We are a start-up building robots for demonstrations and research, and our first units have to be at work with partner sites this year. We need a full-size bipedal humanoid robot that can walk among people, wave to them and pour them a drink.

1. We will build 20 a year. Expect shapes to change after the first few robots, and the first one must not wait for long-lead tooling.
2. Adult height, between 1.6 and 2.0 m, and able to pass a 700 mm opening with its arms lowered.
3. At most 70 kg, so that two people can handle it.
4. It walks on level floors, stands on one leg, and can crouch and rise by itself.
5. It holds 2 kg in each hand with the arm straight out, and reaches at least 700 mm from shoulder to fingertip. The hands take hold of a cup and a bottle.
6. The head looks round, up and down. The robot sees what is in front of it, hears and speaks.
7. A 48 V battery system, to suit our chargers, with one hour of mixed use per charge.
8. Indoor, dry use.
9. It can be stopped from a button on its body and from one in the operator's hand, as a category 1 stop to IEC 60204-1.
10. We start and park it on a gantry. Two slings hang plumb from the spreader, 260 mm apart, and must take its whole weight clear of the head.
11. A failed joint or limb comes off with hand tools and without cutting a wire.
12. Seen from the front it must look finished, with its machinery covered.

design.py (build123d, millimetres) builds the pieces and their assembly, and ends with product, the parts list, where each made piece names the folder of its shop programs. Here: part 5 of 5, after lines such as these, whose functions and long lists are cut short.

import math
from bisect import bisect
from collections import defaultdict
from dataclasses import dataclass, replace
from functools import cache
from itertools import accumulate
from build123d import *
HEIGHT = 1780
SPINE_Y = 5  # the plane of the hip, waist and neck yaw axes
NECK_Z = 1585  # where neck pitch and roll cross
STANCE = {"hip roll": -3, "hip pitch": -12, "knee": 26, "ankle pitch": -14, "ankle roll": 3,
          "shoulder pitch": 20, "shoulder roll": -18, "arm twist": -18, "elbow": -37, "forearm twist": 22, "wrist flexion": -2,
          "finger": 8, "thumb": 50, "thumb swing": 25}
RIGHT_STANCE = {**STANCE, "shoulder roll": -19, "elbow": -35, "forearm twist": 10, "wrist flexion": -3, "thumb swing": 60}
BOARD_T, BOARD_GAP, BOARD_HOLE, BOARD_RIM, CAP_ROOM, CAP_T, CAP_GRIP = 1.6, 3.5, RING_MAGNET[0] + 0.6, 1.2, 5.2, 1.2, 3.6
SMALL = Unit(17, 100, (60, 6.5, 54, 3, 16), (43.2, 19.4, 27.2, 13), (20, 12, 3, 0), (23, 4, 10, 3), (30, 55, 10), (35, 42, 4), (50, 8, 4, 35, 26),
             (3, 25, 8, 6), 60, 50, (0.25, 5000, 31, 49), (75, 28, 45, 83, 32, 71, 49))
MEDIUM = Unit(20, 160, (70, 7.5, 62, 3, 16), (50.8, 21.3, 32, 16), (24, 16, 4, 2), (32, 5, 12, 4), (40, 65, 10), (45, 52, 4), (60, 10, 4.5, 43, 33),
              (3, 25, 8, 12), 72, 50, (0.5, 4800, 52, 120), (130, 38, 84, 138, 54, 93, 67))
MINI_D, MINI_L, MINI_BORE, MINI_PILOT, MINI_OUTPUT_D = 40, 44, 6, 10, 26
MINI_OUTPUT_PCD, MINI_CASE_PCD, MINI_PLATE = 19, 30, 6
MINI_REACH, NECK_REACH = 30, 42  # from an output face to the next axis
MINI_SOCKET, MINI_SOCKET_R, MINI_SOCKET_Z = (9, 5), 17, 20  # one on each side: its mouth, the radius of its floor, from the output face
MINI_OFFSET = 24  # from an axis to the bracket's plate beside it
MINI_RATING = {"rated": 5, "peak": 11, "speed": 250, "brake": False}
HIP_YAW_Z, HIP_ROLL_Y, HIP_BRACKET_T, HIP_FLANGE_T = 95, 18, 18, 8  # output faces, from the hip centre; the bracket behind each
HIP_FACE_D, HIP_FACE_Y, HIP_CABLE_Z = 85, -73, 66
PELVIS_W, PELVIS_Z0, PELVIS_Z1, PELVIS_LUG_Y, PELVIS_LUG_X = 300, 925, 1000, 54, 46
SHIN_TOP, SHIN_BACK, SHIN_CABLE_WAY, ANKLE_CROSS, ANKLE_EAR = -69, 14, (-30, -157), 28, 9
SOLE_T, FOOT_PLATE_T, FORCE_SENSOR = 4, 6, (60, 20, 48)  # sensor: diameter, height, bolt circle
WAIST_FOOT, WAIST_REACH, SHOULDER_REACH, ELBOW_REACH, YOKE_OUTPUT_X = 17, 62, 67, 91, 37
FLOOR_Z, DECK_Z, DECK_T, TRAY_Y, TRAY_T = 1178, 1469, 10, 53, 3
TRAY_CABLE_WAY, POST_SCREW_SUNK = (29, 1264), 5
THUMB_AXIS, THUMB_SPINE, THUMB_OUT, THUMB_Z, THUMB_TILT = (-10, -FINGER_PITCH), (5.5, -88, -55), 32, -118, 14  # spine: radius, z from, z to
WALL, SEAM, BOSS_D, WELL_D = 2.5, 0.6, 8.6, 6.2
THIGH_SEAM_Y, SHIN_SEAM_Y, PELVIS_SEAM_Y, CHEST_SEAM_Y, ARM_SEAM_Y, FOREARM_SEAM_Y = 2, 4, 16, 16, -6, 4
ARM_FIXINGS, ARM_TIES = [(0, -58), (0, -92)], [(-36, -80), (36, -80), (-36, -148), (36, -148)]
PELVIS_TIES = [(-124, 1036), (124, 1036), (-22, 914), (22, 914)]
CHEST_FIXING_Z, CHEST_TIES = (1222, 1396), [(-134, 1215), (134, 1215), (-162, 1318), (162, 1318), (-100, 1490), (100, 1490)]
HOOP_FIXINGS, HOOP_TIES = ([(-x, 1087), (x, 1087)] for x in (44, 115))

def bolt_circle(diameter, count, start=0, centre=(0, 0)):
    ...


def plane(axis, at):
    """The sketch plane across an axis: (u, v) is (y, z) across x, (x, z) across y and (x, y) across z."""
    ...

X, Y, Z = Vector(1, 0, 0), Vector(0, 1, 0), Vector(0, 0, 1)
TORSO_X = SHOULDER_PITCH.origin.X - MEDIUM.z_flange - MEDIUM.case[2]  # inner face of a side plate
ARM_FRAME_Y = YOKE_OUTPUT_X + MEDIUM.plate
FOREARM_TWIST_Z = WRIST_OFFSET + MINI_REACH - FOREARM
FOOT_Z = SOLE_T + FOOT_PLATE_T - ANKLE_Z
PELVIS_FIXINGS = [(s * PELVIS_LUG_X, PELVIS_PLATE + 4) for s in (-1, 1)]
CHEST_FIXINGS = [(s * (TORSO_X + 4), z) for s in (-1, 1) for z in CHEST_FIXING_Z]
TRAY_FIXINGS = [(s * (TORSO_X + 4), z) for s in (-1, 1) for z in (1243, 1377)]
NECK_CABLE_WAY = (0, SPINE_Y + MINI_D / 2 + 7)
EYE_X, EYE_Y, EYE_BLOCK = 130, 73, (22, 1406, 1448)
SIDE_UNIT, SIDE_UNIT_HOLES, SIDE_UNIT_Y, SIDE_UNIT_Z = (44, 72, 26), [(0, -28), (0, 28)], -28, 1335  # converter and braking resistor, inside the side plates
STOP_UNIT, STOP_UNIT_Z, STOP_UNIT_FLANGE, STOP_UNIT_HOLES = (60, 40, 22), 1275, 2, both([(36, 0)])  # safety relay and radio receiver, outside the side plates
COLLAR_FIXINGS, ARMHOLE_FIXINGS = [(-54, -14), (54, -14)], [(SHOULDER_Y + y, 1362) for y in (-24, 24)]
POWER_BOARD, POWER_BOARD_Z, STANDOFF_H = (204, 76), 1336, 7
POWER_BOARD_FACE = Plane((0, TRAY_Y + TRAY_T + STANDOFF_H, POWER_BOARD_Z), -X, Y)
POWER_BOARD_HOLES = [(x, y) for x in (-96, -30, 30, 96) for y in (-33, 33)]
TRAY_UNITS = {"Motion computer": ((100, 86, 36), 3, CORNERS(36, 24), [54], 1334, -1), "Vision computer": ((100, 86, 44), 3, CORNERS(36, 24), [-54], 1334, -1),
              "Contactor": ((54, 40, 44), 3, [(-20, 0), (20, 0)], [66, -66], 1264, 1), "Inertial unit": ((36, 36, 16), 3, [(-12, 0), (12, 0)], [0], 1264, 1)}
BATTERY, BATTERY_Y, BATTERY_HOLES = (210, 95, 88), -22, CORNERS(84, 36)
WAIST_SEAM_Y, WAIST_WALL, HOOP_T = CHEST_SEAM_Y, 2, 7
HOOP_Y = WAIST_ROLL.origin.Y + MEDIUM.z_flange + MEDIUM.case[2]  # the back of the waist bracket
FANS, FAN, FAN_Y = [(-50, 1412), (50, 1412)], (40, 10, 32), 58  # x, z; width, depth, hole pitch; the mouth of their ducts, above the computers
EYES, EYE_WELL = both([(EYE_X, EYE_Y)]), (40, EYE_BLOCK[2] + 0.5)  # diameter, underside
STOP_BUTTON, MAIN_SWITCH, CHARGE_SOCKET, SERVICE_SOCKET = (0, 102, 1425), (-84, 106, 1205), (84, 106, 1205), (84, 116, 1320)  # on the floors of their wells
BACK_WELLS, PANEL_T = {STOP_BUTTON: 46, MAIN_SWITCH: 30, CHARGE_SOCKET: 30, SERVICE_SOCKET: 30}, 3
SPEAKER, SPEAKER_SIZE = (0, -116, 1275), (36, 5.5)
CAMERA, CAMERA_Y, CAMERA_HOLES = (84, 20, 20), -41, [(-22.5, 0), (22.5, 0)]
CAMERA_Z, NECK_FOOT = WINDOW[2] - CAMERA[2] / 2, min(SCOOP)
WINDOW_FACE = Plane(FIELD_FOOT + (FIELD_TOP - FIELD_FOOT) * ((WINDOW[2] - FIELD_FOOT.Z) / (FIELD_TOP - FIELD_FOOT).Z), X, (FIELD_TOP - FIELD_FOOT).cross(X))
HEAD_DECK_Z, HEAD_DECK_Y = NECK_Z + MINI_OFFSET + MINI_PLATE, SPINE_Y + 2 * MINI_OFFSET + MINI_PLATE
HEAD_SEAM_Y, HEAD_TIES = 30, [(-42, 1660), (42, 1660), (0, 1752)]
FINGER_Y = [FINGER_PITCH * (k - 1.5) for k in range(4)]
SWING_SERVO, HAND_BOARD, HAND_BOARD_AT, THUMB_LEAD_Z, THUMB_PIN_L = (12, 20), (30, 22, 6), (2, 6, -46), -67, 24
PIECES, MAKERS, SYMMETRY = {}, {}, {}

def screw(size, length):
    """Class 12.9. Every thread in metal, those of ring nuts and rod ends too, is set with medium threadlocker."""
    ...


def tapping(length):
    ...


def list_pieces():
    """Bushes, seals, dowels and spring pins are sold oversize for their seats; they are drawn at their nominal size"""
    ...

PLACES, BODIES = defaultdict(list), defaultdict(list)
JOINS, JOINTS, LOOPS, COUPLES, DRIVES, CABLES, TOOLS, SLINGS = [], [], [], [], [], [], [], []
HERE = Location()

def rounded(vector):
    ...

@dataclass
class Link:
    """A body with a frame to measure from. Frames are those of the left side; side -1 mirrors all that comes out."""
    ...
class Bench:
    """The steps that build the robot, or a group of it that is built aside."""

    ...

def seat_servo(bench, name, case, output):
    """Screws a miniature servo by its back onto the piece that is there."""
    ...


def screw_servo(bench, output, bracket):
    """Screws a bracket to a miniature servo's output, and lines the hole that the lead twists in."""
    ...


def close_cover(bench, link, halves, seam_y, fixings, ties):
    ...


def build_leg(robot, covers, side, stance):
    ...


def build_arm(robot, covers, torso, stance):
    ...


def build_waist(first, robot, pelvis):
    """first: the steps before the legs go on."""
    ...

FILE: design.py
def build_tray(torso):
    bench, flat = Bench("tray"), torso.at(plane("y", TRAY_Y + TRAY_T))
    tray = bench.fit("Tray", flat)
    bench.fit("Grommet", flat.at(Pos(*TRAY_CABLE_WAY)), Z, 20, snap=tray)
    posts = [(x, POWER_BOARD_Z + y) for x, y in POWER_BOARD_HOLES]
    JOINS.extend([copy, tray, "press"] for copy in bench.screws("Standoff", torso, "y", posts, TRAY_Y + TRAY_T + STANDOFF_H, -1))
    for name, (_, size, points, xs, z, s) in TRAY_UNITS.items():
        for x in xs:
            bench.fit(name, torso.at(Plane((x, TRAY_Y + TRAY_T * (s > 0), z), X, s * Y)), Z)
            bench.screws(screw(size, 8), torso, "y", [(x + u, z + v) for u, v in points], TRAY_Y + TRAY_T * (s < 0), -s)
    bench.fit("Power board", torso.at(POWER_BOARD_FACE), Z)
    bench.screws(screw(3, 8), torso, "y", posts, TRAY_Y + TRAY_T + STANDOFF_H + BOARD_T)
    return bench


def build_head(robot, torso):
    centre, at = MINI_L - MINI_OFFSET, torso.at(Pos(0, SPINE_Y, NECK_Z))
    stem = at.joint("neck yaw", "neck stem", Z, (-70, 70))
    link = stem.joint("neck pitch", "neck link", X, (-30, 30))
    head = link.joint("neck roll", "head", Y, (-20, 20))
    yaw, pitch = Plane((0, 0, -NECK_REACH), X, -Z), Plane((centre, 0, 0), -Y, -X)
    roll, skin = Plane((0, MINI_OFFSET + MINI_PLATE + MINI_L, 0), -Z, -Y), torso.on(head)
    bench = Bench("neck")
    deck = bench.fit("Torso deck", torso)
    bench.fit("Cable bush", torso.at(Pos(*NECK_CABLE_WAY, DECK_Z)), -Z, 10, press=deck)
    bench.fit("Neck post", torso.at(Pos(0, SPINE_Y, DECK_Z + DECK_T)), Z)
    parts = [at.at(yaw).carry("Servo case"), stem.at(yaw).carry("Servo output")]
    bench.step(parts, torso, Z)
    DRIVES.append({"joint": "neck yaw", "by": parts, **MINI_RATING})
    bench.screws(screw(3, 35), torso, "z", bolt_circle(MINI_CASE_PCD, 4, 45, (0, SPINE_Y)), DECK_Z, -1)
    screw_servo(bench, stem.at(yaw), bench.fit("Neck stem", stem.at(yaw), -Z))
    seat_servo(bench, "neck pitch", stem.at(pitch), link.at(pitch))
    throat = Bench("collar")
    collar = throat.fit("Collar", torso)
    throat.fit("Window", torso.at(WINDOW_FACE), -Z, glue=collar)
    throat.fit("Depth camera", torso.at(Pos(0, CAMERA_Y, CAMERA_Z)), Y)
    throat.screws(screw(3, 8), torso, "z", [(x, CAMERA_Y) for x, _ in CAMERA_HOLES], CAMERA_Z - 3, -1, 12)
    bench.bring(throat, torso, -Y)
    bench.screws(screw(3, 16), torso, "z", COLLAR_FIXINGS, CAMERA_Z - 3, -1)
    bench.fit("Neck sleeve", torso.at(Pos(0, SPINE_Y, NECK_FOOT)), Z, 160, glue=collar)
    gimbal = Bench("neck roll servo")
    bracket = gimbal.fit("Wrap bracket", link.at(pitch))
    seat_servo(gimbal, "neck roll", link.at(roll), head.at(roll))
    bench.bring(gimbal, link, X)
    screw_servo(bench, link.at(pitch), bracket)
    robot.bring(bench, torso, Z)

    bench, last = Bench("skull"), Bench()
    skull = bench.fit("Skull", skin)
    bracket = bench.fit("Wrap bracket", head.at(roll), Z)
    bench.screws(tapping(9.5), skin, "z", bolt_circle(MINI_CASE_PCD, 4, 45, (0, HEAD_DECK_Y)), HEAD_DECK_Z - 2.8, -1)
    bench.fit("Microphones", skin.at(Pos(0, HEAD_DECK_Y, HEAD_DECK_Z + 9)), -Y, glue=skull)
    last.bring(bench, head, Y)
    screw_servo(last, head.at(roll), bracket)
    visor = last.fit("Visor", skin, -Y, 200)
    last.screws(tapping(9.5), skin, "y", HEAD_TIES, HEAD_SEAM_Y + 2 + WALL, travel=90)
    for s in (1, -1):
        for piece in ("Head trim", "Ear panel"):
            last.fit(piece, skin, s * X, other_hand=s < 0, glue=visor)
    servo_lead(at.at(yaw), stem.at(yaw), (0, 0, MINI_SOCKET_R - NECK_REACH))
    behind = MINI_SOCKET_Z - roll.origin.Y
    servo_lead(stem.at(pitch), link.at(pitch), (0, 0, -SERVO_LOOP), (behind, 0, -SERVO_LOOP), (behind, 0, centre - MINI_SOCKET_R))
    servo_lead(link.at(roll), head.at(roll), (0, 0, -SERVO_LOOP), (-52, 0, -SERVO_LOOP), (-52, 0, 10), (-44, 0, 10), last=True)
    return last

def build_robot():
    list_pieces()
    first, robot, covers, arms, pelvis = Bench(), Bench(), Bench(), Bench(), Link("pelvis", HERE)
    first.fit("Pelvis frame", pelvis)
    stances = {1: STANCE, -1: RIGHT_STANCE}
    for side, stance in stances.items():
        build_leg(robot, covers, side, stance)
    waist, torso = build_waist(first, robot, pelvis)
    upper_arms = [build_arm(robot, arms, Link(torso.body, HERE, side), stance) for side, stance in stances.items()]
    head = build_head(robot, torso)
    robot.bring(build_tray(torso), torso, Y)
    robot.screws(screw(3, 8), torso, "y", TRAY_FIXINGS, TRAY_Y + TRAY_T)
    robot.steps += arms.steps + covers.steps
    for arm in upper_arms:
        close_cover(robot, arm, ("Arm front", "Arm rear"), ARM_SEAM_Y, [(ARM_FIXINGS, ARM_FRAME_Y)], ARM_TIES)
    close_cover(robot, pelvis, ("Pelvis shield", "Pelvis rear"), PELVIS_SEAM_Y, [(PELVIS_FIXINGS, SPINE_Y + PELVIS_LUG_Y)], PELVIS_TIES)
    rear, front = Bench("back"), Bench("chest")
    back = rear.fit("Back", torso)
    for x, z in FANS:
        rear.fit("Fan", torso.at(Plane((x, FAN_Y, z), X, -Y)), Z)
        rear.screws(tapping(19), torso, "y", [(x + s * FAN[2] / 2, z + s * FAN[2] / 2) for s in (-1, 1)], FAN_Y - FAN[1], -1)
    for piece, at, way in (("Stop button", STOP_BUTTON, 1), ("Main switch", MAIN_SWITCH, 1), ("Charge socket", CHARGE_SOCKET, -1), ("Service socket", SERVICE_SOCKET, -1)):
        for each, face in zip((piece, "Panel nut"), (Plane(at, X, Y), Plane(at, X, -Y).offset(PANEL_T))[::way]):
            rear.fit(each, torso.at(face), Z)
    chest = front.fit("Chest", torso)
    front.fit("Speaker", torso.at(Plane(SPEAKER, X, -Y)), -Z, glue=chest)
    for half, bench, shell, way in (("rear", rear, back, -Y), ("front", front, chest, Y)):
        cover = bench.fit(f"Waist cover {half}", torso, way, 200, glue=shell)
        bench.fit(f"Waist hoop {half}", waist, way, 200, glue=cover)
        SLINGS.append([cover, torso.body, waist.body])
    robot.bring(rear, torso, Y, 200)
    robot.screws(screw(3, 8), waist, "y", HOOP_FIXINGS, HOOP_Y + WALL, travel=90)
    robot.screws(screw(3, 8), torso, "y", CHEST_FIXINGS, TRAY_Y + WALL, travel=100)
    robot.bring(front, torso, -Y, 200)
    robot.screws(tapping(9.5), waist, "y", HOOP_TIES, WAIST_SEAM_Y + 2 + WALL, travel=90)
    robot.screws(tapping(9.5), torso, "y", CHEST_TIES, CHEST_SEAM_Y + 2 + WALL, travel=100)
    robot.screws("Eye bolt", torso, "z", EYES, EYE_BLOCK[2])
    robot.steps += head.steps
    wire_torso(torso)
    return first.steps + robot.steps


def copies(piece):
    shape = MAKERS[piece]()
    return [place * shape for place in PLACES[piece]]


# ================================================================ cables
LEG_BUS, ARM_BUS, SERVO_BUS, SIGNAL, LEAD, HAND_LEAD, MAIN_LEAD = 3, 2.4, 1.8, 2, 1.4, 0.8, 5  # thickness of a core; a bus is two loose cores and a CAN pair
BEND, SERVO_LOOP, SOCKET_LOOP = 3.3, MINI_PLATE + 1.8, MINI_D / 2 + 7  # a bend's radius in thicknesses; how far a lead stands out from a servo's output, and from its axis
SOCKETS = {"plus": (72, 1314), "left leg": (28, 1314), "waist": (0, 1314), "right leg": (-28, 1314), "minus": (-72, 1314), "precharge": (-95, 1314),  # x, z on the power board
           "left fan": (82, 1337), "plus coil": (51, 1341), "minus coil": (-51, 1341), "right fan": (-82, 1337), "brake": (91, 1355), "stop": (-60, 1351), "converter": (-91, 1355),
           "left arm": (70, 1365), "motion": (42, 1365), "can": (16, 1365), "neck": (-8, 1365), "vision": (-42, 1365), "right arm": (-70, 1365)}
SOCKET_Y, TERMINAL_PITCH = TRAY_Y + TRAY_T + STANDOFF_H + BOARD_T, 16  # each main pole and each leg has two screw terminals


def cable(d, *route, twin=None):
    """route: links, each followed by the corners that the cable rounds on it. twin: the way, on the first link, in which two leads lie side by side."""
    corners = []
    for item in route:
        if isinstance(item, Link):
            link = item
        else:
            corners.append((link.body, link.point(item)))
    ways = [(b - a).normalized() for (_, a), (_, b) in zip(corners, corners[1:])]
    points = [(*corners[0], ways[0])]
    for (body, at), before, after in zip(corners[1:], ways, ways[1:]):
        half = math.radians(before.get_angle(after)) / 2
        reach, inward = max(BEND * d * math.tan(half), d), (after - before) / 2
        points += [(body, at - before * reach, before), (body, at + inward * reach / (1 + math.cos(half)), (before + after).normalized()), (body, at + after * reach, after)]
    points.append((*corners[-1], ways[-1]))
    for shift in [route[0].way(twin) * s * d for s in (-0.6, 0.6)] if twin else [Vector()]:
        CABLES.append({"d": d, "finish": "black rubber", "through": [[body, rounded(at + shift), rounded(way)] for body, at, way in points]})


def wire_unit(u, case):
    """The stator's leads."""
    cable(2.4, case, (0, u.phase_leads[1] + 0.5, u.z_stack_end + u.motor[2]), (*u.phase_leads, u.z_board))


def through_tube(unit, out, aside=0.0):
    """From the terminals of a driver board, through the hollow output, to a corner that stands out from the output face."""
    z = unit.u.z_board + BOARD_T + 4
    return [unit.case, (0, unit.u.plug, z), (0, -2.8, z), unit.output, (0, aside, -out)]


def sideways(unit, reach):
    """From those terminals outward to a corner at a radius; if this is negative, back across the board."""
    z = unit.u.z_board + BOARD_T + 3.6
    return [unit.case, (0, unit.u.plug, z), (0, reach, z)]


def arriving(route):
    """The same route, run the other way."""
    starts = [k for k, item in enumerate(route) if isinstance(item, Link)]
    return [item for a, b in reversed(list(zip(starts, [*starts[1:], len(route)]))) for item in (route[a], *route[b - 1:a:-1])]


def socket(name, y):
    """From a socket of the power board straight out to a corner at y."""
    x, z = SOCKETS[name]
    return [Link("torso", HERE), (x, SOCKET_Y, z), (x, y, z)]


def servo_lead(case, *onward, last=False):
    """A miniature servo passes the bus on through its hollow output. After the last one, its two 0.5 mm2 cores lie side by side."""
    cable(LEAD if last else SERVO_BUS, case, ((MINI_BORE - SERVO_BUS) / 2, 0, MINI_L - 6), *onward, twin=Y if last else None)


def wire_leg(bracket, cross, thigh, shin, foot, yaw, roll, pitch, knee, upper, lower):
    torso, waist = (Link(body, HERE, thigh.side) for body in ("torso", "waist bracket"))
    sensor = FOOT_Z + FORCE_SENSOR[1]
    cable(LEG_BUS, *socket(thigh.named("leg"), 92), torso, (25, 92, 1205), (85, 55, 1160), waist, (100, -10, 1105), *arriving([*sideways(yaw, 35), (0, 35, 115)]))
    cable(LEG_BUS, *through_tube(yaw, HIP_YAW_Z - HIP_CABLE_Z), bracket, (0, 44, HIP_CABLE_Z), *arriving(through_tube(roll, 44 - HIP_ROLL_Y)))
    cable(LEG_BUS, *sideways(roll, 54), cross, (-50, -22, -28), thigh, (-56, 30, -34), (-53, 12, -80), (-53, 12, -111), *arriving(sideways(pitch, -42)))
    cable(LEG_BUS, *sideways(pitch, 40)[:2], *sideways(knee, 40)[:2])
    cable(LEG_BUS, *through_tube(knee, 7.5, -2.8), shin, (51, 0, -95), (43, 38, -95), *arriving(sideways(upper, 38)))
    cable(LEG_BUS, *sideways(upper, -38), shin, (36, *SHIN_CABLE_WAY), (-36, *SHIN_CABLE_WAY), *arriving(sideways(lower, -38)))
    cable(SERVO_BUS, *sideways(lower, 33), shin, (-29, 22, -250), (-30, 20, -345), foot, (-31, -10, -8), (-27.5, 0, sensor + 14), (-27.5, 0, sensor))


def wire_arm(torso, arm, forearm, pitch, roll, twist, bend):
    out = YOKE_OUTPUT_X + SMALL.plate + 2.2
    cable(ARM_BUS, *socket(torso.named("arm"), 88), torso, (88, 88, 1392), *arriving(sideways(pitch, 60)))
    cable(ARM_BUS, *through_tube(pitch, 17), (0, -19, -17), *arriving(sideways(roll, 32)))
    cable(ARM_BUS, *through_tube(twist, 17), (0, -28.2, -17), (0, -28.2, 35 - ELBOW_REACH), *arriving(sideways(bend, 29.5)))
    cable(ARM_BUS, *through_tube(roll, MEDIUM.plate + 2.2, 2.8), arm, (0, ARM_FRAME_Y + 2.2, -29), (0, 26, -50), (28, 16.5, -72), *arriving(sideways(twist, 33)))
    cable(ARM_BUS, *through_tube(bend, out - YOKE_OUTPUT_X, -2.8), forearm, (out, 0, -100), (12, 0, -100),
          (0, -SOCKET_LOOP, -135), *[(0, -r, FOREARM_TWIST_Z + MINI_SOCKET_Z) for r in (SOCKET_LOOP, MINI_SOCKET_R)])


def wire_hand(hand, thumb):
    (x, y), index = THUMB_AXIS, FINGER_Y[0] + 4
    cable(HAND_LEAD, hand, (0.5, -7, -57), (0.5, -7, -68), (2.3, -16, -70), (2.3, index, -70), (2.3, index, -76.1), twin=X)
    for k, middle in enumerate(FINGER_Y[1:]):
        cable(HAND_LEAD, hand, (-3, 7 * k + 2, -57), (-3, 7 * k + 2, -60), (-3, middle, -72), (-3, middle, -82), (1.1, middle, -82), twin=Y)
    cable(HAND_LEAD, hand, (-2, -9, -39), (-7, y + SWING_SERVO[0] / 2, -39), twin=Z)
    cable(HAND_LEAD, hand, (-3, -7, -57), (-5, -9, THUMB_LEAD_Z), (x, y, THUMB_LEAD_Z), thumb, (-20.5, 0, THUMB_LEAD_Z), twin=(X + Z).normalized())


def wire_waist(bracket, yoke, torso, yaw, roll, pitch):
    cable(LEG_BUS, *socket("waist", 86), torso, (0, 86, 1215), (48, 56, 1180), (58, -10, 1155), *arriving(through_tube(pitch, 21)))
    cable(LEG_BUS, *sideways(pitch, 34), yoke, (-66, 30, 1125), *arriving(sideways(roll, -58)))
    cable(LEG_BUS, *sideways(roll, 58), bracket, (62, 60, 1100), (44, 16, 1064), *arriving(through_tube(yaw, WAIST_FOOT + 9)))


def wire_torso(torso):
    pack, (long, wide, high), inside = BATTERY_Y + BATTERY[1] / 2, STOP_UNIT, TORSO_X - SIDE_UNIT[2] / 2
    for s, pole, unit in ((1, "plus", "brake"), (-1, "minus", "converter")):
        cable(MAIN_LEAD, torso, (s * 60, pack, 1212), (s * 60, 78, 1212), (s * 60, 78, 1244), twin=X)
        for x, z in bolt_circle(TERMINAL_PITCH, 2, 0, SOCKETS[pole]):
            cable(MAIN_LEAD, torso, (x, SOCKET_Y, z), (x, 90, z), (x, 90, 1284))
        cable(LEAD, *socket(f"{pole} coil", 80), (s * 45, 80, 1325), (s * 45, 80, 1284), twin=X)
        cable(LEG_BUS, *socket(unit, 78), (s * inside, 78, 1392), (s * inside, SIDE_UNIT_Y, 1392), (s * inside, SIDE_UNIT_Y, SIDE_UNIT_Z + SIDE_UNIT[1] / 2))
    cable(LEG_BUS, torso, (-inside, SIDE_UNIT_Y, FLOOR_Z + DECK_T + BATTERY[2]), (-inside, SIDE_UNIT_Y, SIDE_UNIT_Z - SIDE_UNIT[1] / 2))
    for name, (x, z) in zip(("right fan", "left fan"), FANS):
        beside, y = math.copysign(82, x), FAN_Y - FAN[1] / 2
        cable(LEAD, *socket(name, 76), (beside, 76, z - 12), (beside, y, z - 12), (x + math.copysign(FAN[0] / 2, x), y, z - 12), twin=(X + Z).normalized())
    side, top = TORSO_X + MEDIUM.case[2] + high / 2, STOP_UNIT_Z + wide / 2
    cable(LEG_BUS, torso, (0, 86, STOP_BUTTON[2] - 7.4), (0, 86, 1398), (-10, 108, 1376), (-100, 104, 1340), (-side, 64, top - 8), (-side, long / 2, top - 8))
    cable(LEG_BUS, *socket("stop", 92), (-100, 92, 1312), (-side, 64, top - 28), (-side, long / 2, top - 28))
    cable(SERVO_BUS, torso, (-100, pack, 1226), (-100, 64, 1226), (-side - 5, 64, top - 35), (-side - 5, long / 2, top - 35))  # precharge, to the relay
    cable(SERVO_BUS, *socket("precharge", 76), (-side - 5, 56, top - 18), (-side - 5, long / 2, top - 18))  # and from it
    cable(LEG_BUS, torso, (side, 4, top), (side, 4, top + 18), (-side, 4, top + 18), (-side, 4, top))  # receiver to relay
    cable(SIGNAL, torso, (-side, -2, top), (-side, -2, top + 12), (40, -2, top + 12), (40, 17, top + 12))  # relay to motion computer
    for (x, y, z), depth, d in ((MAIN_SWITCH, 26, LEAD), (CHARGE_SOCKET, PANEL_T + 7.5, SIGNAL)):
        cable(d, torso, (x, y - depth, z), (x, pack, z), twin=X)
    x, y, z = SERVICE_SOCKET
    cable(LEG_BUS, torso, (x, y - PANEL_T - 7.5, z), (x, 92, z), (side, 70, z), (side, 28, z), (104, 28, z))
    for name, x in (("can", 14), ("motion", 22), ("vision", -22)):
        cable(LEG_BUS, *socket(name, 86), (x, 86, 1396), (x, 35, 1396), (x, 35, 1377))
    (x, y), z = NECK_CABLE_WAY, NECK_Z - NECK_REACH - MINI_SOCKET_Z
    cable(SERVO_BUS, *socket("neck", 80), (-10, 80, 1400), (x, y, 1410), (x, y, z), (x, SPINE_Y + MINI_SOCKET_R, z))
    x, z = TRAY_CABLE_WAY
    cable(SIGNAL, torso, (18, 66, z), (x, 66, z), (x, 40, z), (x, 40, 1291))  # inertial unit
    cable(SIGNAL, torso, (-30, CAMERA_Y + CAMERA[1] / 2, 1466), (-30, 18, 1466), (-30, 18, 1377))
    cable(LEAD, torso, SPEAKER, (0, -85, SPEAKER[2]), (-20, -85, 1320), (-20, 9, 1320), twin=X)
    cable(LEG_BUS, torso, (30, 17, 1360), (30, -6, 1360), (-30, -6, 1360), (-30, 9, 1360))  # Ethernet


if __name__ == "__main__":
    order = build_robot()
    assembly = Compound(children=[
        *copies("Pelvis frame"),  # Pelvis frame
        *copies("Gear housing 20"),  # Gear housing 20
        *copies("Output bearing outer 20"),  # Output bearing outer 20
        *copies("Output bearing inner 20"),  # Output bearing inner 20
        *copies("Bearing nut 20"),  # Bearing nut 20
        *copies("Lip seal 20"),  # Lip seal 20
        *copies("Output hub 20"),  # Output hub 20
        *copies("Dowel"),  # Dowel
        *copies("Hub nut 20"),  # Hub nut 20
        *copies("Flexspline 20"),  # Flexspline 20
        *copies("Clamp ring 20"),  # Clamp ring 20
        *copies("Screw M5x16"),  # Screw M5x16
        *copies("Cable tube 20"),  # Cable tube 20
        *copies("Circular spline 20"),  # Circular spline 20
        *copies("Rotor shaft 20"),  # Rotor shaft 20
        *copies("Rotor 20"),  # Rotor 20
        *copies("Rotor bearing inner"),  # Rotor bearing inner
        *copies("Rotor bearing outer"),  # Rotor bearing outer
        *copies("End shield 20"),  # End shield 20
        *copies("Wave generator 20"),  # Wave generator 20
        *copies("Circlip"),  # Circlip
        *copies("Screw M3x16"),  # Screw M3x16
        *copies("Wave washer"),  # Wave washer
        *copies("Motor housing 20"),  # Motor housing 20
        *copies("Stator 20"),  # Stator 20
        *copies("Screw M2x12"),  # Screw M2x12
        *copies("Disc nut"),  # Disc nut
        *copies("Motor encoder magnet"),  # Motor encoder magnet
        *copies("Output encoder magnet"),  # Output encoder magnet
        *copies("Tube bush"),  # Tube bush
        *copies("Driver board 50"),  # Driver board 50
        *copies("Driver cap 50"),  # Driver cap 50
        *copies("Screw M2.5x10"),  # Screw M2.5x10
        *copies("Screw M3x25"),  # Screw M3x25
        *copies("Hip bracket"),  # Hip bracket
        *copies("Bore liner"),  # Bore liner
        *copies("Hip cross left"),  # Hip cross left
        *copies("Hip pin"),  # Hip pin
        *copies("Hip trunnion"),  # Hip trunnion
        *copies("Hip cap"),  # Hip cap
        *copies("Set screw"),  # Set screw
        *copies("Cable bush"),  # Cable bush
        *copies("Screw M5x12"),  # Screw M5x12
        *copies("Thigh frame left"),  # Thigh frame left
        *copies("Gear housing 25"),  # Gear housing 25
        *copies("Output bearing outer 25"),  # Output bearing outer 25
        *copies("Output bearing inner 25"),  # Output bearing inner 25
        *copies("Bearing nut 25"),  # Bearing nut 25
        *copies("Lip seal 25"),  # Lip seal 25
        *copies("Output hub 25"),  # Output hub 25
        *copies("Hub nut 25"),  # Hub nut 25
        *copies("Flexspline 25"),  # Flexspline 25
        *copies("Clamp ring 25"),  # Clamp ring 25
        *copies("Screw M6x16"),  # Screw M6x16
        *copies("Cable tube 25"),  # Cable tube 25
        *copies("Circular spline 25"),  # Circular spline 25
        *copies("Rotor shaft 25"),  # Rotor shaft 25
        *copies("Rotor 25"),  # Rotor 25
        *copies("End shield 25"),  # End shield 25
        *copies("Wave generator 25"),  # Wave generator 25
        *copies("Screw M4x20"),  # Screw M4x20
        *copies("Motor housing 25"),  # Motor housing 25
        *copies("Stator 25"),  # Stator 25
        *copies("Driver board 70"),  # Driver board 70
        *copies("Driver cap 70"),  # Driver cap 70
        *copies("Screw M4x30"),  # Screw M4x30
        *copies("Knee end cover"),  # Knee end cover
        *copies("Screw M3x8"),  # Screw M3x8
        *copies("Hip crank"),  # Hip crank
        *copies("Hip cheek right"),  # Hip cheek right
        *copies("Hip bush"),  # Hip bush
        *copies("Screw M10x45"),  # Screw M10x45
        *copies("Hip cheek left"),  # Hip cheek left
        *copies("Hip rod"),  # Hip rod
        *copies("Shim ring"),  # Shim ring
        *copies("Shin frame left"),  # Shin frame left
        *copies("Gear housing 17"),  # Gear housing 17
        *copies("Output bearing outer 17"),  # Output bearing outer 17
        *copies("Output bearing inner 17"),  # Output bearing inner 17
        *copies("Bearing nut 17"),  # Bearing nut 17
        *copies("Lip seal 17"),  # Lip seal 17
        *copies("Output hub 17"),  # Output hub 17
        *copies("Hub nut 17"),  # Hub nut 17
        *copies("Flexspline 17"),  # Flexspline 17
        *copies("Clamp ring 17"),  # Clamp ring 17
        *copies("Screw M4x12"),  # Screw M4x12
        *copies("Cable tube 17 long"),  # Cable tube 17 long
        *copies("Circular spline 17"),  # Circular spline 17
        *copies("Rotor shaft 17 long"),  # Rotor shaft 17 long
        *copies("Rotor 17 long"),  # Rotor 17 long
        *copies("End shield 17"),  # End shield 17
        *copies("Wave generator 17"),  # Wave generator 17
        *copies("Motor housing 17 long"),  # Motor housing 17 long
        *copies("Stator 17 long"),  # Stator 17 long
        *copies("Long ankle rod"),  # Long ankle rod
        *copies("Rod end"),  # Rod end
        *copies("Rod end ball"),  # Rod end ball
        *copies("Heel rod end"),  # Heel rod end
        *copies("Heel rod end ball"),  # Heel rod end ball
        *copies("Ankle pitch bush"),  # Ankle pitch bush
        *copies("Short ankle rod"),  # Short ankle rod
        *copies("Ankle cross"),  # Ankle cross
        *copies("Ankle pin"),  # Ankle pin
        *copies("Ankle mount"),  # Ankle mount
        *copies("Ankle bush"),  # Ankle bush
        *copies("Foot plate"),  # Foot plate
        *copies("Force sensor"),  # Force sensor
        *copies("Button screw M5"),  # Button screw M5
        *copies("Foot cover"),  # Foot cover
        *copies("Tapping screw 13"),  # Tapping screw 13
        *copies("Sole"),  # Sole
        *copies("Instep"),  # Instep
        *copies("Ankle roll pin"),  # Ankle roll pin
        *copies("Ankle crank"),  # Ankle crank
        *copies("Screw M4x10"),  # Screw M4x10
        *copies("Knee cap left"),  # Knee cap left
        *copies("Knee panel"),  # Knee panel
        *copies("Knee guard left"),  # Knee guard left
        *copies("Shin rear left"),  # Shin rear left
        *copies("Shin front left"),  # Shin front left
        *copies("Tapping screw 9.5"),  # Tapping screw 9.5
        *copies("Thigh rear left"),  # Thigh rear left
        *copies("Thigh front left"),  # Thigh front left
        *copies("Hip cross right"),  # Hip cross right
        *copies("Thigh frame right"),  # Thigh frame right
        *copies("Shin frame right"),  # Shin frame right
        *copies("Knee cap right"),  # Knee cap right
        *copies("Knee guard right"),  # Knee guard right
        *copies("Shin rear right"),  # Shin rear right
        *copies("Shin front right"),  # Shin front right
        *copies("Thigh rear right"),  # Thigh rear right
        *copies("Thigh front right"),  # Thigh front right
        *copies("Waist bracket"),  # Waist bracket
        *copies("Waist yoke"),  # Waist yoke
        *copies("Torso post"),  # Torso post
        *copies("Torso floor"),  # Torso floor
        *copies("Button screw M6"),  # Button screw M6
        *copies("Battery"),  # Battery
        *copies("Screw M5x20"),  # Screw M5x20
        *copies("Torso side"),  # Torso side
        *copies("Stop receiver"),  # Stop receiver
        *copies("Braking resistor"),  # Braking resistor
        *copies("Screw M3x12"),  # Screw M3x12
        *copies("Eye block"),  # Eye block
        *copies("Screw M6x20"),  # Screw M6x20
        *copies("Shoulder cover"),  # Shoulder cover
        *copies("Shoulder yoke"),  # Shoulder yoke
        *copies("Cable tube 17"),  # Cable tube 17
        *copies("Rotor shaft 17"),  # Rotor shaft 17
        *copies("Rotor 17"),  # Rotor 17
        *copies("Motor housing 17"),  # Motor housing 17
        *copies("Stator 17"),  # Stator 17
        *copies("Upper arm frame"),  # Upper arm frame
        *copies("Elbow yoke"),  # Elbow yoke
        *copies("Screw M4x14"),  # Screw M4x14
        *copies("Elbow cover outer left"),  # Elbow cover outer left
        *copies("Arm cuff outer left"),  # Arm cuff outer left
        *copies("Arm cuff inner left"),  # Arm cuff inner left
        *copies("Tapping screw 19"),  # Tapping screw 19
        *copies("Elbow cover inner left"),  # Elbow cover inner left
        *copies("Servo case"),  # Servo case
        *copies("Servo output"),  # Servo output
        *copies("Wrist stem"),  # Wrist stem
        *copies("Wrist link left"),  # Wrist link left
        *copies("Wrist cuff left"),  # Wrist cuff left
        *copies("Hand back left"),  # Hand back left
        *copies("Finger coupler"),  # Finger coupler
        *copies("Coupler pin"),  # Coupler pin
        *copies("Screw drive case"),  # Screw drive case
        *copies("Screw drive rod"),  # Screw drive rod
        *copies("Finger first segment left"),  # Finger first segment left
        *copies("Finger lever"),  # Finger lever
        *copies("Clevis pin"),  # Clevis pin
        *copies("Finger second segment left"),  # Finger second segment left
        *copies("Finger pin"),  # Finger pin
        *copies("Fingertip"),  # Fingertip
        *copies("Finger pad"),  # Finger pad
        *copies("Coupler stud"),  # Coupler stud
        *copies("Finger coupler long"),  # Finger coupler long
        *copies("Finger first segment long left"),  # Finger first segment long left
        *copies("Finger coupler short"),  # Finger coupler short
        *copies("Finger first segment short left"),  # Finger first segment short left
        *copies("Knuckle pin"),  # Knuckle pin
        *copies("Hand plug"),  # Hand plug
        *copies("Hand controller"),  # Hand controller
        *copies("Thumb base left"),  # Thumb base left
        *copies("Thumb coupler"),  # Thumb coupler
        *copies("Thumb first segment left"),  # Thumb first segment left
        *copies("Thumb lever"),  # Thumb lever
        *copies("Thumb second segment left"),  # Thumb second segment left
        *copies("Thumb pin"),  # Thumb pin
        *copies("Thumb tail pin"),  # Thumb tail pin
        *copies("Swing servo case"),  # Swing servo case
        *copies("Swing servo shaft"),  # Swing servo shaft
        *copies("Palm left"),  # Palm left
        *copies("Palm pad"),  # Palm pad
        *copies("Wrist yoke"),  # Wrist yoke
        *copies("Forearm frame left"),  # Forearm frame left
        *copies("Elbow guard left"),  # Elbow guard left
        *copies("Forearm rear left"),  # Forearm rear left
        *copies("Forearm front left"),  # Forearm front left
        *copies("Safety relay"),  # Safety relay
        *copies("Converter"),  # Converter
        *copies("Elbow cover outer right"),  # Elbow cover outer right
        *copies("Arm cuff outer right"),  # Arm cuff outer right
        *copies("Arm cuff inner right"),  # Arm cuff inner right
        *copies("Elbow cover inner right"),  # Elbow cover inner right
        *copies("Wrist link right"),  # Wrist link right
        *copies("Wrist cuff right"),  # Wrist cuff right
        *copies("Hand back right"),  # Hand back right
        *copies("Finger first segment right"),  # Finger first segment right
        *copies("Finger second segment right"),  # Finger second segment right
        *copies("Finger first segment long right"),  # Finger first segment long right
        *copies("Finger first segment short right"),  # Finger first segment short right
        *copies("Thumb base right"),  # Thumb base right
        *copies("Thumb first segment right"),  # Thumb first segment right
        *copies("Thumb second segment right"),  # Thumb second segment right
        *copies("Palm right"),  # Palm right
        *copies("Forearm frame right"),  # Forearm frame right
        *copies("Elbow guard right"),  # Elbow guard right
        *copies("Forearm rear right"),  # Forearm rear right
        *copies("Forearm front right"),  # Forearm front right
        *copies("Torso deck"),  # Torso deck
        *copies("Neck post"),  # Neck post
        *copies("Screw M3x35"),  # Screw M3x35
        *copies("Neck stem"),  # Neck stem
        *copies("Collar"),  # Collar
        *copies("Window"),  # Window
        *copies("Depth camera"),  # Depth camera
        *copies("Neck sleeve"),  # Neck sleeve
        *copies("Wrap bracket"),  # Wrap bracket
        *copies("Skull"),  # Skull
        *copies("Microphones"),  # Microphones
        *copies("Visor"),  # Visor
        *copies("Head trim left"),  # Head trim left
        *copies("Ear panel left"),  # Ear panel left
        *copies("Head trim right"),  # Head trim right
        *copies("Ear panel right"),  # Ear panel right
        *copies("Tray"),  # Tray
        *copies("Grommet"),  # Grommet
        *copies("Standoff"),  # Standoff
        *copies("Motion computer"),  # Motion computer
        *copies("Vision computer"),  # Vision computer
        *copies("Contactor"),  # Contactor
        *copies("Inertial unit"),  # Inertial unit
        *copies("Power board"),  # Power board
        *copies("Arm rear left"),  # Arm rear left
        *copies("Arm front left"),  # Arm front left
        *copies("Arm rear right"),  # Arm rear right
        *copies("Arm front right"),  # Arm front right
        *copies("Pelvis rear"),  # Pelvis rear
        *copies("Pelvis shield"),  # Pelvis shield
        *copies("Back"),  # Back
        *copies("Fan"),  # Fan
        *copies("Stop button"),  # Stop button
        *copies("Panel nut"),  # Panel nut
        *copies("Main switch"),  # Main switch
        *copies("Charge socket"),  # Charge socket
        *copies("Service socket"),  # Service socket
        *copies("Chest"),  # Chest
        *copies("Speaker"),  # Speaker
        *copies("Waist cover rear"),  # Waist cover rear
        *copies("Waist hoop rear"),  # Waist hoop rear
        *copies("Waist cover front"),  # Waist cover front
        *copies("Waist hoop front"),  # Waist hoop front
        *copies("Eye bolt"),  # Eye bolt
    ])
    grip = lambda side, angle: {f"{side} {digit}": angle for digit in ("index", "middle", "ring", "little")}
    greet = {"right shoulder pitch": -85, "right shoulder roll": -15, "right arm twist": 25, "right elbow": -62, "right forearm twist": -85,
             "right thumb swing": 20, **grip("right", -6), "neck yaw": -25, "neck roll": 6, "waist yaw": -12}
    step = {"left hip pitch": -45, "left knee": 65, "left ankle pitch": 12, "left ankle roll": -4, "left hip roll": -5, "left hip yaw": 10, "waist roll": -4}
    pour = {"left shoulder pitch": -50, "left shoulder roll": 6, "left arm twist": 10, "left elbow": -30, **grip("left", 10), "left thumb": -45,
            "waist yaw": 25, "waist pitch": 4, "neck pitch": 14, "neck yaw": 20}
    other_step = {joint.replace("left", "right"): value for joint, value in step.items()} | {"waist roll": 4}
    rest = lambda *poses: {joint: 0 for pose in poses for joint in pose}
    product = {
        "name": "Full-size bipedal humanoid robot",
        "yearly": 20,  # a prototype series
        "pieces": PIECES,
        "bodies": BODIES,
        "joins": JOINS,
        "joints": JOINTS,
        "loops": LOOPS,
        "couples": COUPLES,
        "drives": DRIVES,
        "tools": TOOLS,
        "slings": SLINGS,
        "balances": True,
        # Rails
        #   48 V pack, 15 Ah, 110 A steady, 180 A for 5 s, 125 A fuse: 2 x 10 mm2 a pole, each pole through its own contactor to two M5 terminals on the power board.
        #   The main switch works the pack's own switch input, and so turns both its outputs off. The charge socket leads to its charging input, 5 A.
        #   48 V buses of fine-stranded ETFE cores, each with its fuse and its CAN FD pair: legs 2 x 50 A (4 mm2, 85 A screw terminals), waist 30 A (4 mm2, XT60),
        #   arms 2 x 20 A (1.5 mm2, XT60), neck 5 A (0.5 mm2, XT30). A leg draws 51 A with all six motors at their rated torque and speed,
        #   and 75 A with hip pitch and knee at their peak, which its slow fuse bears for more than 10 s.
        #   The motion computer sums the drivers' currents, and holds them to 105 A steady and 170 A for 5 s: the legs first, then the waist, then the arms.
        #   Where a bus steps down to 0.5 mm2, for the foot's sensor and for wrist and hand, it passes a 5 A fuse on the last driver board.
        #   12 V, 12 A: the isolated converter, on the pack's second output, to the power board; from there both computers and, fused 2 A, both fans and the stop circuit.
        #   Above 56.5 V the power board's chopper puts the braking resistor across the bus, 680 W through its own fuse, with the contactors open or closed.
        # Drives and sensors
        #   Each joint unit has its own driver board: three half bridges on the stator's leads, the chips of both encoders, and inputs for a thermistor
        #   in the winding and one at the bridges, by which it derates. No unit has a brake.
        #   When the supply goes, a leg's boards short their stators' leads; a capacitor on each board keeps its lower switches on meanwhile.
        #   Size 25 draws 15 A rated and 37 A peak; sizes 17 and 20 draw 5.5 A and 11.2 A, through a 12 A fuse on the board.
        #   A bus is a chain of leads from driver to driver, crimped and tested on the bench. Each power core ends in an M3 ring lug 6.5 wide, and the CAN pair
        #   in a JST GH plug; they pass a unit's 8 mm bore one at a time, so any unit or limb comes off at its terminals.
        #   Leg bus: hip yaw, hip roll, hip pitch, knee, the two ankle units, the foot's force sensor. Waist bus: pitch, roll, yaw.
        #   Arm bus: shoulder pitch, roll, twist, elbow, the three wrist servos, the hand controller; from that a lead to each of the hand's six drives.
        #   Neck bus: yaw, pitch and roll servos, microphones.
        #   Each CAN pair has 120 ohm on the power board, and 120 ohm in its last plug.
        #   Motion computer: the six CAN pairs, the inertial unit, an instant contact of the safety relay, the plus contactor's enable, the service socket's Ethernet.
        #   Vision computer: depth camera, speaker. Ethernet joins the two.
        # Stop (IEC 60204-1, category 1)
        #   The stop button and the radio receiver lie in series in both channels of the safety relay. One instant contact has the motion computer crouch;
        #   2 s later each delayed contact drops one contactor, whatever the computer does, and either of them cuts every drive.
        #   Both mirror contacts lie in the relay's feedback loop, so it can't be reset with a contactor welded.
        #   At a reset the minus contactor closes on a dead circuit, the other instant contact charges the bus through 4.7 ohm (an inrush of 12 A at most),
        #   and the plus contactor follows once the drivers report the bus within 8 V of the pack. The drivers start up idle.
        #   The robot is started, tried and parked on a gantry, with the operator and the radio button outside its reach.
        #   Its slings hang plumb from a spreader as wide as the two eyes are apart, 260 mm.
        # A bus, a lead of several cores, and a stator's three leads with its thermistor's pair, are each drawn as one cable
        # Plugs, lugs with their screws and insulating boots, the ties at each link and the braid where a cable passes metal are not drawn
        "cables": CABLES,
        "order": order,
        "show": [
            {"move": greet, "seconds": 1.2},
            {"move": {"right wrist deviation": 22, "right wrist flexion": -15}, "seconds": 0.4},
            {"move": {"right wrist deviation": -22}, "seconds": 0.4},
            {"move": rest(greet) | {"right wrist deviation": 0, "right wrist flexion": 0} | step, "seconds": 1.2},
            {"move": rest(step), "seconds": 0.6},
            {"move": other_step | {"left thumb swing": -28, "left thumb": -50}, "seconds": 0.6},
            {"move": rest(other_step) | pour, "seconds": 1},
            {"move": {"left forearm twist": -60, "left wrist flexion": 15, "left wrist deviation": 10}, "seconds": 0.7},
            {"move": rest(pour) | {"left forearm twist": 0, "left wrist flexion": 0, "left wrist deviation": 0}, "seconds": 1},
            {"move": {"left thumb swing": 0}, "seconds": 0.9}],
        "spec": {"size": [None, None, HEIGHT], "grams": 56000, "volts": 48},
    }
